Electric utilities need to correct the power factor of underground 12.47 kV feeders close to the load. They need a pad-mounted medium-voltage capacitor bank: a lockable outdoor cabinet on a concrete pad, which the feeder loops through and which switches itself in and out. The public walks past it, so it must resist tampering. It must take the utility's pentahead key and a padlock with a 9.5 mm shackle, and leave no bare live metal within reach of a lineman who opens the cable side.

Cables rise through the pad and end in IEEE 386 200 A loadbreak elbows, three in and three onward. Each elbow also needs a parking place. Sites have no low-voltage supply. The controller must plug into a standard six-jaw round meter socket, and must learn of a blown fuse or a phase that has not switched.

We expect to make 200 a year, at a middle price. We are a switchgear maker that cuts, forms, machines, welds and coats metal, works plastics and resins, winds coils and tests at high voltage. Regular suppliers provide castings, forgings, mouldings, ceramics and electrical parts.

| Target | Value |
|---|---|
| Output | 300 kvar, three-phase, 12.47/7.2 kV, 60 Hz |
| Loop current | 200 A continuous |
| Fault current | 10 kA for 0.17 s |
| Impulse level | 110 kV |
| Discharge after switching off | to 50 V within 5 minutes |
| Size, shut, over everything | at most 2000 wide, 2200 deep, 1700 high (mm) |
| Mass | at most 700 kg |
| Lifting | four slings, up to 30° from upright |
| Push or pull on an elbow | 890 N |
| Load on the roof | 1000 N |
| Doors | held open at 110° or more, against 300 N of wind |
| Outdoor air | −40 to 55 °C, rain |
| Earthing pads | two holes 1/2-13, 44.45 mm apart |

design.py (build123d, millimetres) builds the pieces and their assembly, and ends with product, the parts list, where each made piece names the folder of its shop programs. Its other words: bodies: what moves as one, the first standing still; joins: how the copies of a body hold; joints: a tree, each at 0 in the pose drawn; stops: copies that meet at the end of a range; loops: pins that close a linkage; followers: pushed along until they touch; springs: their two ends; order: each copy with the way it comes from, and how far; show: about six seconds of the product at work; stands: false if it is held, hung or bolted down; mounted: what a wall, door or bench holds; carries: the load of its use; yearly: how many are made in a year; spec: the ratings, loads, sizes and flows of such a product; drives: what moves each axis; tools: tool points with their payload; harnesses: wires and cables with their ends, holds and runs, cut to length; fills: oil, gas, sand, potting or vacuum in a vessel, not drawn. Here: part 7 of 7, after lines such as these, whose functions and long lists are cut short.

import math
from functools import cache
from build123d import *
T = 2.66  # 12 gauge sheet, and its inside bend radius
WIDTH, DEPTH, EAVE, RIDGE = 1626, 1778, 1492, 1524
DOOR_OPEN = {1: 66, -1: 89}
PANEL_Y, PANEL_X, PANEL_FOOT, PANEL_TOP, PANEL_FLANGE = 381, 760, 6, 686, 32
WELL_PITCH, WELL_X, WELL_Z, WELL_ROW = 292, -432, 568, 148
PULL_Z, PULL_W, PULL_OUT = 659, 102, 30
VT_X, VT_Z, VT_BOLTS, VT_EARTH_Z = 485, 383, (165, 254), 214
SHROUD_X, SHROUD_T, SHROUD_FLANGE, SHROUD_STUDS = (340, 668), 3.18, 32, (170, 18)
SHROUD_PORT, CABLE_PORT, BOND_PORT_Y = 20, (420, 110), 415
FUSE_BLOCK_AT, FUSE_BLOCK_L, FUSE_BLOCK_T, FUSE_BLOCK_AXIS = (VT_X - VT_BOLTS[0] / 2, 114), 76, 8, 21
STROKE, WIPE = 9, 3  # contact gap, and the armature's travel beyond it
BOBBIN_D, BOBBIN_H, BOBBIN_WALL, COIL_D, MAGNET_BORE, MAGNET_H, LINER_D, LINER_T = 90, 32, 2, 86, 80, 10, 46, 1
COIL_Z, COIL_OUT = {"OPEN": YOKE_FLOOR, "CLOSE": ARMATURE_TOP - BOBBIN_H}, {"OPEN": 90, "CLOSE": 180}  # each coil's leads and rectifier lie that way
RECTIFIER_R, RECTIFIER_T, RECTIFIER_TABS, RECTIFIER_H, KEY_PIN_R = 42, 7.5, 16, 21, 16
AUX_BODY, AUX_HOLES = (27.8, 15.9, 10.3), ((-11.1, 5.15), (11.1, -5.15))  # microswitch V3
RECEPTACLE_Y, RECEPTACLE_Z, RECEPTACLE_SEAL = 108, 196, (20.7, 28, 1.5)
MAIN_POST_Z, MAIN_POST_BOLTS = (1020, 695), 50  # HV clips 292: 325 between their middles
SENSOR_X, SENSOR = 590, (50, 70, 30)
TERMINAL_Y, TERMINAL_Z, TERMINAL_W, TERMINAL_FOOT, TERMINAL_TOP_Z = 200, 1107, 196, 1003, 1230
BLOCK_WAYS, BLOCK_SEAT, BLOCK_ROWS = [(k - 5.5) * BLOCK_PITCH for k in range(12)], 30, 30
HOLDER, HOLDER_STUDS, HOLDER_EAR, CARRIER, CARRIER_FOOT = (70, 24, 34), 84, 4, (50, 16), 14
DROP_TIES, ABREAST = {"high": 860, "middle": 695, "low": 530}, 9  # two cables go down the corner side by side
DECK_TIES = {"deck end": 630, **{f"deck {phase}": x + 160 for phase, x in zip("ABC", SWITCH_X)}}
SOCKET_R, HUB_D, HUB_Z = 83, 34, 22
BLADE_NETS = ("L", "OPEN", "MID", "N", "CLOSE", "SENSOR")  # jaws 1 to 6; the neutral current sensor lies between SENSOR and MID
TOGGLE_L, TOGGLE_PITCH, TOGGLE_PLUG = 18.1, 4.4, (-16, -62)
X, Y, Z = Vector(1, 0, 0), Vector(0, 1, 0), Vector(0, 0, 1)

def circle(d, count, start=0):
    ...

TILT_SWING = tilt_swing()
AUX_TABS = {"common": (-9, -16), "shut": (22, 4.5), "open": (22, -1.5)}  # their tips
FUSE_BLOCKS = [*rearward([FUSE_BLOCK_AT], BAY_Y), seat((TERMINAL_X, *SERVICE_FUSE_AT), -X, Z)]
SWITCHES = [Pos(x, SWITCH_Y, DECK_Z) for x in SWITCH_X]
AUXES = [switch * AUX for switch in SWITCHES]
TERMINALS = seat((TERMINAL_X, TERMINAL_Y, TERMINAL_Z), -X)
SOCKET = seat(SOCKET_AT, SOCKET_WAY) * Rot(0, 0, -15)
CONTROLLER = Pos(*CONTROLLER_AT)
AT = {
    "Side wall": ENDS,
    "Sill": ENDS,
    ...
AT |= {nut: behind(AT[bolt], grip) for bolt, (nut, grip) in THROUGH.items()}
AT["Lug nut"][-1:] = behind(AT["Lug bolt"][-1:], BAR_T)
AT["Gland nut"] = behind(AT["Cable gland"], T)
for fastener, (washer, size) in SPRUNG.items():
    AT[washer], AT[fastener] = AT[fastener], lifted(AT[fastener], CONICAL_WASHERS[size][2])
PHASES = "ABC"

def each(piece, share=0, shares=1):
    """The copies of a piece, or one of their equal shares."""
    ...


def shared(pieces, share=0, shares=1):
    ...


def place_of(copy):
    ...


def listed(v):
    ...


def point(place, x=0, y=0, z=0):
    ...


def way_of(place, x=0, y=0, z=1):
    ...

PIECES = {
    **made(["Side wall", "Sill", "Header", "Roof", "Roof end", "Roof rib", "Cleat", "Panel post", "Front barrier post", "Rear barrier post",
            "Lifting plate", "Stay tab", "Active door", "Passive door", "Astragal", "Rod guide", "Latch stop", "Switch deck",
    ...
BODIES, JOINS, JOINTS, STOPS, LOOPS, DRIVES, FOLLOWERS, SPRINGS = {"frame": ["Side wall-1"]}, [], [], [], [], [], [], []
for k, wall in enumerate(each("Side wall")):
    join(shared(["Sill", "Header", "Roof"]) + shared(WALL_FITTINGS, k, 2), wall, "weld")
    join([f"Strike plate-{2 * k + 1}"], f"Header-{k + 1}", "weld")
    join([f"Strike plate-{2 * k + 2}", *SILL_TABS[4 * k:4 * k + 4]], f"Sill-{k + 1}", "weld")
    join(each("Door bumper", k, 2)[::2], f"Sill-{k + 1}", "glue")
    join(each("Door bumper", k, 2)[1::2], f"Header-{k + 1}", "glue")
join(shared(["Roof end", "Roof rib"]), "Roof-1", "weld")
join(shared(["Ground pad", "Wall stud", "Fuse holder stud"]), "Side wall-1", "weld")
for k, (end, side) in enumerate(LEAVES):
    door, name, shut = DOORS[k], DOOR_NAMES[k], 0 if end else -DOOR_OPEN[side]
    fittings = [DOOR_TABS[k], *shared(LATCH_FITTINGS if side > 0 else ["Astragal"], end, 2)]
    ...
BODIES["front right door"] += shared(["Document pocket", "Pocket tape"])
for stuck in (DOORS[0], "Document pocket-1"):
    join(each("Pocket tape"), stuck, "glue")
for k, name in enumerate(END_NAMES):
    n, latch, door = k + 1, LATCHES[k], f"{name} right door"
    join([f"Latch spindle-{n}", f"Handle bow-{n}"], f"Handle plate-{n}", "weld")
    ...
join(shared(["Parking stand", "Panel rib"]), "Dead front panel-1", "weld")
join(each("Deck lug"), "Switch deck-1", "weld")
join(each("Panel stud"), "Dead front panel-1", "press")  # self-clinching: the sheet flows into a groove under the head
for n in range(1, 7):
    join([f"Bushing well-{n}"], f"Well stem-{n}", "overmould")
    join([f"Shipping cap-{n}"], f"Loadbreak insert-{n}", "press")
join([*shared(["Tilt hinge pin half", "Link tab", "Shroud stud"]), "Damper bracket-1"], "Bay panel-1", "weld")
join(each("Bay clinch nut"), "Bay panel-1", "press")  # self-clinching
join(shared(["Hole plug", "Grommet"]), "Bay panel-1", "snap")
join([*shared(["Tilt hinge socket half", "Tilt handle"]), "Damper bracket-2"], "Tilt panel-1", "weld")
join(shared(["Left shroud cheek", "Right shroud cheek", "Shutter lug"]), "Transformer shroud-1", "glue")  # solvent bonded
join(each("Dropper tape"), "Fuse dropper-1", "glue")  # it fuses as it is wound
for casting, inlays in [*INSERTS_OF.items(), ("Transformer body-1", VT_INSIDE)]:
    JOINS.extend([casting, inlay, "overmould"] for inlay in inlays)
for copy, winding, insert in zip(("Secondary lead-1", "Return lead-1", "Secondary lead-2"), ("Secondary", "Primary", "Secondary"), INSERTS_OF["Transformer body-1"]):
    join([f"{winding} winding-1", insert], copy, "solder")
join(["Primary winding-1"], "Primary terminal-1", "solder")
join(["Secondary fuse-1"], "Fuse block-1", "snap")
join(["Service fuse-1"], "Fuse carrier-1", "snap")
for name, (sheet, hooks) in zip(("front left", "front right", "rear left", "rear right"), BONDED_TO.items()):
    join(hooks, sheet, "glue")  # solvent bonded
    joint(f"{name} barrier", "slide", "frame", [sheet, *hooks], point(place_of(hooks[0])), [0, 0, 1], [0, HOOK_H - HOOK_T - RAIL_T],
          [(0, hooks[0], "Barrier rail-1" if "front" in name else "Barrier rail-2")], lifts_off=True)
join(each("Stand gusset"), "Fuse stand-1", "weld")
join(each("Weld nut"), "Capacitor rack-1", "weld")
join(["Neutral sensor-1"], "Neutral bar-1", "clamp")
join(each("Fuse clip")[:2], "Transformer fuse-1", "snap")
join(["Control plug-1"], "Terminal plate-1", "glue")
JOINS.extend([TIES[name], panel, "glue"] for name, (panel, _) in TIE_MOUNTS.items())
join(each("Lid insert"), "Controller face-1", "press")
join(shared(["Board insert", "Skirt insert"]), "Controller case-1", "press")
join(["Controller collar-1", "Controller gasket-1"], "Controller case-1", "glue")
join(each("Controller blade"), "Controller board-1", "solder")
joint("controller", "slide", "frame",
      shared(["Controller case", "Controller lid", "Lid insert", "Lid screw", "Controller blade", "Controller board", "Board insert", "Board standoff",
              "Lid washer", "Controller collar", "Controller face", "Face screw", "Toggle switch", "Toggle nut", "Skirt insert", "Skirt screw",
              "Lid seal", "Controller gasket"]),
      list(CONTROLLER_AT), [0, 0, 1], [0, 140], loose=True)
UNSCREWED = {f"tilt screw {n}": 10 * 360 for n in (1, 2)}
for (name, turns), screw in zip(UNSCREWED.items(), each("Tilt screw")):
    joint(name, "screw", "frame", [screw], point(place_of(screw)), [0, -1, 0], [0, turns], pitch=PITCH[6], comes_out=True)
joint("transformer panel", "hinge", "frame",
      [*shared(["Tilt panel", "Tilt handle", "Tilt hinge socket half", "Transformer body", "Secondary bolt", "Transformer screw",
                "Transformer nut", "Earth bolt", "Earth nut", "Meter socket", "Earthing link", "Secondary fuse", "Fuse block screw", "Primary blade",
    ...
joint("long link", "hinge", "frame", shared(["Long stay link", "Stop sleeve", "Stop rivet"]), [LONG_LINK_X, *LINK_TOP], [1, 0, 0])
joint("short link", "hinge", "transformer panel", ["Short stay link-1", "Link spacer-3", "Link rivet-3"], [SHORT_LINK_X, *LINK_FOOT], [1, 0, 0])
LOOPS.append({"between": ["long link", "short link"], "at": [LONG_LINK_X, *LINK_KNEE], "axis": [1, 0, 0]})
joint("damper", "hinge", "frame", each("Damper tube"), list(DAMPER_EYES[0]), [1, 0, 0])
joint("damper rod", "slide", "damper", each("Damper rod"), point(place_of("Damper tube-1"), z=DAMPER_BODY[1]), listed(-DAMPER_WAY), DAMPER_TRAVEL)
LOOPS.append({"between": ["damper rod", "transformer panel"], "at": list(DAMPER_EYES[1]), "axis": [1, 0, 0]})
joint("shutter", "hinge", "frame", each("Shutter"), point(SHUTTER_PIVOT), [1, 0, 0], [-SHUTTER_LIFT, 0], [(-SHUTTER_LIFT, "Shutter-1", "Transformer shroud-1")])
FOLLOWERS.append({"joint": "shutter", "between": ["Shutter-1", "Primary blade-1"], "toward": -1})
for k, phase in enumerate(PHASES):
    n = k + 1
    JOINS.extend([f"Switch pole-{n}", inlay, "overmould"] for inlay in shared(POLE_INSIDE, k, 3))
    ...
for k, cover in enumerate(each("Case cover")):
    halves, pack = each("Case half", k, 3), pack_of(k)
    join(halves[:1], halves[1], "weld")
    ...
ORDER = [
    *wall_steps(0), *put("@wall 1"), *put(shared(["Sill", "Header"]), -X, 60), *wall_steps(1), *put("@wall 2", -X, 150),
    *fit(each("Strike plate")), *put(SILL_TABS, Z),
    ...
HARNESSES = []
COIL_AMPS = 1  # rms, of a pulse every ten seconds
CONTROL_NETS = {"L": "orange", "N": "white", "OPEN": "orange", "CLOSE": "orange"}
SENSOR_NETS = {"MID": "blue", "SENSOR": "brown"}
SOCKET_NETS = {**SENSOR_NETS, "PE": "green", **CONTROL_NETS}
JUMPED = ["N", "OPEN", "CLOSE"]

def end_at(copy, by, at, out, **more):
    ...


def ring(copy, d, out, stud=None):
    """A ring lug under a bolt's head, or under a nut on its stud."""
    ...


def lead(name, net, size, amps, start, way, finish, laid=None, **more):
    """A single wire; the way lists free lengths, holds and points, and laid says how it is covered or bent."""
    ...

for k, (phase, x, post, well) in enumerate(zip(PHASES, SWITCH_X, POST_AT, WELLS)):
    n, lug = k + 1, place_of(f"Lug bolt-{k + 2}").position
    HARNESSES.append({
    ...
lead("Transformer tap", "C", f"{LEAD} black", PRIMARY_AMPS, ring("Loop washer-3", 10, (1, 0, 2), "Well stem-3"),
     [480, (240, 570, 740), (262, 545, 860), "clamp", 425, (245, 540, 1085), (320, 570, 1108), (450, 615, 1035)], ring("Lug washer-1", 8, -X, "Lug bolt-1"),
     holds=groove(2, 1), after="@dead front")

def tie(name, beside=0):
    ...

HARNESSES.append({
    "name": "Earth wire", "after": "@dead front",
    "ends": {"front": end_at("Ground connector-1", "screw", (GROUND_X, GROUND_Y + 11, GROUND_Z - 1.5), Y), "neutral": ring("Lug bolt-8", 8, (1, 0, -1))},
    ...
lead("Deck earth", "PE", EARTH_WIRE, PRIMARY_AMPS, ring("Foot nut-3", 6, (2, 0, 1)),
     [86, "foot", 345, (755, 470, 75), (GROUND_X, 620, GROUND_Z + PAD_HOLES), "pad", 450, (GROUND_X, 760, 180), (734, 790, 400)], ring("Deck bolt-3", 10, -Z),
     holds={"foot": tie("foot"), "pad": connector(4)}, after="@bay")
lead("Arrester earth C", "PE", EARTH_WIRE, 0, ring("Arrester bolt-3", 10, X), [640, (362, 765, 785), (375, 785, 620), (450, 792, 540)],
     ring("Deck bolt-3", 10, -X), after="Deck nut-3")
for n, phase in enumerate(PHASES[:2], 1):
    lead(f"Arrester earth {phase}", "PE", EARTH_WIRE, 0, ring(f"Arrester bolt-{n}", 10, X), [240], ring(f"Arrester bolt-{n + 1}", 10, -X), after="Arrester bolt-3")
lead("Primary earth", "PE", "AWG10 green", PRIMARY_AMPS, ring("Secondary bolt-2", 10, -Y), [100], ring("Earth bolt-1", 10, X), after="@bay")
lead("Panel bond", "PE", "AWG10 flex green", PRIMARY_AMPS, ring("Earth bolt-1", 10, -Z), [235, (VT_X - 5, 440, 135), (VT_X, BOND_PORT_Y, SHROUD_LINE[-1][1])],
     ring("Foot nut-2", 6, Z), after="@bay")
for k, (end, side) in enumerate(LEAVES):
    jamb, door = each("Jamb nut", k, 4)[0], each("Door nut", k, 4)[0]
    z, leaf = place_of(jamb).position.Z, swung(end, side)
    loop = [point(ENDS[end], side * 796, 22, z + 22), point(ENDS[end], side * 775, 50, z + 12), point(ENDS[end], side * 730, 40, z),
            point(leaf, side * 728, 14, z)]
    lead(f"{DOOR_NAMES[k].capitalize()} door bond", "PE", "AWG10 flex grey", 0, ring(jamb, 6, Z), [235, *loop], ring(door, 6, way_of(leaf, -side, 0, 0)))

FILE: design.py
def block_end(first, edge, nets):
    """Fork lugs under the terminal block's screws from that way on, at its upper or lower edge."""
    pins = {net: point(TERMINALS, x, edge * BLOCK_ROWS / 2, T + BLOCK_SEAT) for net, x in zip(nets, BLOCK_WAYS[first - 1:])}
    return end_at("Terminal block-1", "fork M4", sum(map(Vector, pins.values()), Vector()) / len(pins), Z * edge, pins=pins)


def gland(n):
    return {"by": f"Cable gland-{n}", "at": point(place_of(f"Cable gland-{n}"), z=10), "along": way_of(place_of(f"Cable gland-{n}"))}


def along_deck(k, onward, up):
    return listed(Vector(tie(f"deck {PHASES[k]}")["at"]) + (-onward, 0, up))


def fuse_block_end(side):
    holder = FUSE_BLOCKS[0]
    return end_at("Fuse block-1", "screw", Vector(point(holder, z=FUSE_BLOCK_T)) + side * (FUSE_BLOCK_L / 2 - 8), way_of(holder))


def fuse_holder_end(side):
    return end_at("Fuse holder-1", "ferrule", Vector(point(FUSE_BLOCKS[1], z=CARRIER_FOOT)) + side * (HOLDER[0] / 2 - 8), side)


def rectifier_end(copy, side):
    """The inner pair of tabs takes the supply, the outer pair the coil."""
    place = place_of(copy)
    return end_at(copy, "spade 6.3", point(place, side * RECTIFIER_TABS / 2, 0, RECTIFIER_H), Z, row=way_of(place, 0, 1, 0), pitch=RECTIFIER_TABS)


for k, (phase, switch, aux) in enumerate(zip(PHASES, SWITCHES, AUXES)):
    bridges = dict(zip(COIL_OUT, each("Bridge rectifier", k, 3)))
    for (name, angle), coil in zip(COIL_OUT.items(), each("Actuator coil", k, 3)):
        side, z = switch * Rot(0, 0, angle), COIL_Z[name] + BOBBIN_H / 2
        HARNESSES.append({
            "name": f"{name.capitalize()} coil leads {phase}", "after": f"Rectifier screw-{2 * k + 2}",
            "ends": {"coil": end_at(coil, "lead", point(side, COIL_D / 2, 0, z), way_of(side, 1, 0, 0), row=way_of(side, 0, 1, 0), pitch=2.5),
                     "bridge": rectifier_end(bridges[name], 1)},
            "runs": [{"via": ["coil", 221 - z, point(side, 70, 0, z + 6), point(side, 76, 0, 136), point(side, 64, 0, 168), "bridge"], "cover": "sleeve"}],
            "wires": [[f"{name} {phase}{sign}", f"coil.{pin}", f"bridge.{pin}", f"AWG20 {colour}", COIL_AMPS]
                      for pin, sign, colour in ((1, "+", "red"), (2, "-", "black"))]})
    pins = {str(pin + 1): point(switch, x, RECEPTACLE_Y - 10, RECEPTACLE_Z + z) for pin, (x, z) in enumerate(circle(9, 5, 270))}
    HARNESSES.append({
        "name": f"Switch wiring {phase}", "after": f"@actuator {k + 1}",
        "ends": {"pins": end_at(f"Switch receptacle-{k + 1}", "solder", point(switch, 0, RECEPTACLE_Y - 10, RECEPTACLE_Z), -Y, pins=pins),
                 **{name: rectifier_end(copy, -1) for name, copy in bridges.items()},
                 **{tab: end_at(f"Auxiliary switch-{k + 1}", "spade 4.8", point(aux, *AUX_TABS[tab], AUX_BODY[2] / 2), out)
                    for tab, out in (("common", -Z), ("shut", -Y))}},
        "holds": {"fork": {"at": point(switch, 0, 74, RECEPTACLE_Z), "along": [0, -1, 0]}},
        "runs": [["pins", 24, "fork"], ["fork", 65, "OPEN"], ["fork", 120, point(switch, -40, 36, 192), "CLOSE"],
                 ["fork", 105, point(switch, 22, 66, 172), point(switch, 27, 60, 140), "common"],
                 ["fork", 200, point(switch, 40, 64, 196), point(switch, 64, 20, 194), point(switch, 46, -26, 192), "shut"]],
        "wires": [["N", "pins.1", "OPEN.1", "AWG18 white"], ["N", "pins.1", "CLOSE.1", "AWG18 white"], ["OPEN", "pins.2", "OPEN.2", "AWG18 red"],
                  ["CLOSE", "pins.3", "CLOSE.2", "AWG18 black"], [f"COMMON {phase}", "pins.4", "common.1", "AWG20 blue"],
                  [f"SHUT {phase}", "pins.5", "shut.1", "AWG20 yellow"]]})
lead("Secondary line", "X1", "AWG14 orange", 4.2, ring("Secondary bolt-3", 10, -X), [215, (385, 465, 225), (372, 450, 150)], fuse_block_end(-X), {"cover": "sleeve"},
     after="Secondary fuse-1")
HARNESSES.append({
    "name": "Control cable", "after": "@terminals",
    "ends": {"block": block_end(1, -1, ["SUPPLY", *JUMPED, "SHUT", *SENSOR_NETS]), "x1": fuse_block_end(X), "x2": ring("Secondary bolt-1", 10, X),
             "sensor": end_at("Neutral sensor-1", "screw", point(place_of("Neutral sensor-1"), 0, SENSOR[1] / 2 - 8, SENSOR[2]), X, row=[0, 1, 0], pitch=10),
             **{phase: end_at(f"Switch receptacle-{k + 1}", "M23 5", point(AT["Switch receptacle"][k], z=22), Y, exit=[0, 0, -1], keyed="by its length")
                for k, phase in enumerate(PHASES)}},
    "holds": {"plate": gland(3), "panel": gland(1), **{name: tie(name, -ABREAST / 2) for name in DROP_TIES},
              **{name: tie(name) for name in ("wall", "run", "corner", "rack", "sensor tie", "tilt", *DECK_TIES)},
              **{f"fork {PHASES[k]}": {"at": along_deck(k, 60, 0), "along": [-1, 0, 0]} for k in (1, 2)}},
    "runs": [["block", 115, "plate"],
             *({"via": via, "cover": "conduit 8"} for via in (
                 ["wall", 580, [735, 540, 290], [715, 450, 140], [SHROUD_X[1], *CABLE_PORT], [600, 425, 125], "tilt"],
                 ["wall", 222, "run", 222, "corner", 375, [780, 1100, 460], [710, 1110, 570], "deck end", 222, "deck C"])),
             *({"via": via, "cover": "sleeve"} for via in (
                 ["plate", 228, [785, 265, 925], "high", 166, "middle", 166, "low", 215, [770, 315, 425], "panel"], ["panel", 195, "wall"],
                 ["tilt", 160, [490, 420, 112], [455, 445, 114], "x1"], ["tilt", 235, [505, 440, 140], [570, 470, 200], "x2"],
                 ["corner", 262, "rack", 262, "sensor tie", 300, [770, 1590, 340], "sensor"],
                 ["deck C", 61, "fork C", 206, "deck B", 61, "fork B", 206, "deck A", 285, along_deck(0, 140, 45), "A"],
                 *([f"fork {PHASES[k]}", 240, along_deck(k, 140, 45), PHASES[k]] for k in (1, 2))))],
    "wires": [["SUPPLY", "x1.1", "block.SUPPLY", "AWG16 orange", 4.2], ["N", "x2.1", "block.N", "AWG16 white", 4.2], ["N", "x2.1", "C.1", "AWG16 white"],
              ["OPEN", "block.OPEN", "C.2", "AWG16 orange"], ["CLOSE", "block.CLOSE", "C.3", "AWG16 orange"],
              *([net, f"{a}.{pin}", f"{b}.{pin}", f"AWG16 {CONTROL_NETS[net]}"] for a, b in ("CB", "BA") for pin, net in enumerate(JUMPED, 1)),
              ["N>COMMON B", "A.1", "B.4", "AWG20 white"], ["SHUT C>SHUT", "C.5", "block.SHUT", "AWG20 yellow"],
              *([f"SHUT {a}>COMMON {b}", f"{a}.5", f"{b}.4", "AWG20 yellow"] for a, b in ("BA", "AC")),
              *([net, f"sensor.{pin}", f"block.{net}", f"AWG20 {colour}", 0] for pin, (net, colour) in enumerate(SENSOR_NETS.items(), 1))]})
HARNESSES.append({
    "name": "Test leads", "after": "@terminals",
    "ends": {"block": block_end(2, 1, [*JUMPED, "SHUT"]), "line": block_end(9, 1, ["L"]),
             "plug": end_at("Control plug-1", "lead", point(place_of("Control plug-1"), -50, 0, 13), Y, row=[0, 0, 1], pitch=3.5)},
    "holds": {"fork": {"at": [786, 250, 1192], "along": [0, -1, 0]}},
    "runs": [["block", 90, [780, 275, 1170], "fork"],
             *({"via": via, "cover": "sleeve"} for via in (["line", 160, [785, 200, 1156], [790, 265, 1160], "fork"], ["fork", 53, "plug"]))],
    "wires": [["L", "line.L", "plug.1", "AWG16 orange"], ["SHUT", "block.SHUT", "plug.5", "AWG16 yellow"],
              *([net, f"block.{net}", f"plug.{pin}", f"AWG16 {CONTROL_NETS[net]}"] for pin, net in enumerate(JUMPED, 2))]})
HARNESSES.append({
    "name": "Jumpers", "after": "@terminals", "ends": {"bank": block_end(2, 1, JUMPED), "control": block_end(10, 1, JUMPED)},
    "runs": [["bank", 170, [765, TERMINAL_Y, 1180], "control"]],
    "wires": [[net, f"bank.{net}", f"control.{net}", f"AWG16 {CONTROL_NETS[net]}"] for net in JUMPED]})
lead("Service fuse feed", "SUPPLY", "AWG16 orange", 4.2, block_end(1, 1, ["1"]), [330, (760, 250, 1215), (770, 120, 1255)], fuse_holder_end(Z),
     {"cover": "sleeve"}, after="Fuse holder nut-2")
lead("Service fuse return", "L", "AWG16 orange", 4.2, block_end(9, 1, ["1"]), [245, (748, 140, 1160), (740, 105, 1105), (770, 85, 1075)], fuse_holder_end(-Z), {"cover": "sleeve"},
     after="Fuse holder nut-2")
HARNESSES.append({
    "name": "Socket earth", "after": "Wall nut-2", "ends": {"block": block_end(8, -1, ["PE"]), "stud": ring("Wall nut-2", 6, -Y, "Wall stud-2")},
    "runs": [["block", 70, "stud"]], "wires": [["PE", "block.PE", "stud.1", "AWG14 green", 0]]})

# The socket's cable hangs coiled from the tilting panel's handle until the socket is mounted on site.
HANK_X, HANK_W, HANK_H = VT_X + PULL_W / 2 - 10, 180, 236
HANK_TOPS = [(PANEL_Y - PULL_OUT + y, PULL_Z - drop) for y, drop in ((7.5, 19), (-1.5, 17.5), (-5, 9), (-5, 0))]
HANK = [step for k, (y, z) in enumerate(HANK_TOPS[1:], 1)
        for step in (670, *([HANK_X + u * HANK_W / 2, y, z - v * HANK_H / 2] for u, v in ((1, 1), (0, 2), (-1, 1))), f"turn {k}")]
HARNESSES.append({
    "name": "Socket cable", "after": "Meter socket-1",
    "ends": {"block": block_end(6, -1, SOCKET_NETS), "socket": end_at("Meter socket-1", "lead", point(SOCKET, 0, 92, HUB_Z), way_of(SOCKET, 0, 1, 0))},
    "holds": {"plate": gland(2), **{name: tie(name, ABREAST / 2) for name in ("high", "middle")},
              **{f"turn {k}": {"tie": "Tilt handle-1", "at": [HANK_X, *top], "along": [1, 0, 0]} for k, top in enumerate(HANK_TOPS)}},
    "runs": [["block", 88, "plate", 255, [785, 235, 915], "high", 166, "middle", 1070, [760, 325, 420], [704, 285, 315], [640, 275, 262],
              [590, 285, 250], [520, 335, 325], [470, 362, 440], [452, 368, 580], "turn 0", *HANK, 260, "socket"]],
    "cables": [{"kind": "7x1.5 cable", "d": 8.9, "from": "block", "to": "socket",
                "cores": [[net, net, str(jaw), SOCKET_NETS[net], 0.5] for jaw, net in enumerate([*BLADE_NETS, "PE"], 1)]}]})  # 7 is the base's earth screw


def toggle_end(n):
    place = place_of(f"Toggle switch-{n}")
    return end_at(f"Toggle switch-{n}", "solder", point(place, z=-TOGGLE_L), -Z, row=[1, 0, 0], pitch=TOGGLE_PITCH)


# One toggle chooses between automatic and hand control; the other then calls for OPEN or CLOSE.
HARNESSES.append({
    "name": "Hand switch leads", "after": "Controller blade-1",
    "ends": {"board": {"board": "Controller board-1", "ref": "J7"}, "mode": toggle_end(1), "hand": toggle_end(2)},
    "holds": {"fork": {"at": point(CONTROLLER, -8, -45, 68), "along": [0, 1, 0]}},
    "runs": [["board", 36, "fork"], ["fork", 140, point(CONTROLLER, -25, 25, 70), "mode"], ["fork", 150, point(CONTROLLER, 22, 25, 70), "hand"]],
    "wires": [["AUTO", "board.1", "mode.1", "AWG24 blue"], ["HAND_OPEN", "board.2", "hand.1", "AWG24 green"], ["HAND_CLOSE", "board.3", "hand.3", "AWG24 red"],
              ["GND", "board.4", "mode.2", "AWG24 black"], ["GND", "mode.2", "hand.2", "AWG24 black"]]})

product = {
    "name": "pad-mounted switched capacitor bank, 300 kvar, 12.47 kV",
    "yearly": 200,
    "pieces": PIECES,
    "bodies": BODIES,
    "joins": JOINS,
    "joints": JOINTS,
    "stops": STOPS,
    "loops": LOOPS,
    "drives": DRIVES,
    "followers": FOLLOWERS,
    "springs": SPRINGS,
    "fills": [*({"in": ceramic, "of": "vacuum", "litres": 0.2} for ceramic in each("Bottle ceramic")[::2]),
              *({"in": floor, "of": "synthetic capacitor oil", "litres": 2.8} for floor in each("Case floor"))],
    "order": ORDER,
    "harnesses": HARNESSES,
    "stands": False,  # anchored to its concrete pad
    "mounted": shared(["Side wall", "Sill"]),
    "carries": [{"on": ["Roof-1"], "newtons": 1000}],
    "show": [
        {"move": {f"armature {phase}": STROKE + WIPE for phase in PHASES}, "seconds": 0.5},
        {"move": {f"armature {phase}": 0 for phase in PHASES}, "seconds": 0.5},
        {"move": {"front left door": -DOOR_OPEN[-1]}, "seconds": 0.8},
        {"move": {"front right door": -DOOR_OPEN[1]}, "seconds": 0.8},
        {"move": {"front handle": 90}, "seconds": 0.4},
        {"move": {"front handle": 0}, "seconds": 0.4},
        {"move": {"front right door": 50}, "seconds": 0.8},
        {"move": {"front left door": 30}, "seconds": 0.8},
        {"move": UNSCREWED, "seconds": 0.4},
        {"move": {"transformer panel": TILT_SWING}, "seconds": 1},
    ],
    "spec": {
        "grams": 545000,
        "size": [None, None, RIDGE],
        "volts": 12470, "amps": 13.9, "hz": 60, "ka": 10, "bil_kv": 110, "watts_lost": 120, "cooling": "AN", "ip": "IP24",
        "use": "outdoor", "celsius": [-40, 55],
        "swap": {"pull": [0, 1, 0], "grip": "Main fuse-1", "release": "clips", "live": False, "tools": True},
        "mates": [["Main fuse-1", "HV fuse 292"], ["Fuse clip-3", "HV clips 292", [*point(place_of("Main fuse-1"))[:2], sum(MAIN_POST_Z) / 2], [0, 0, 1]],
                  ["Transformer fuse-1", "HV fuse 192"], ["Ground pad-1", "holes 44.45"],
                  ["Loadbreak insert-1", "IEEE 386 200 A loadbreak"], ["Bushing well-1", "bushing well", [WELL_X, PANEL_Y, WELL_Z], [0, -1, 0]]],
    },
}
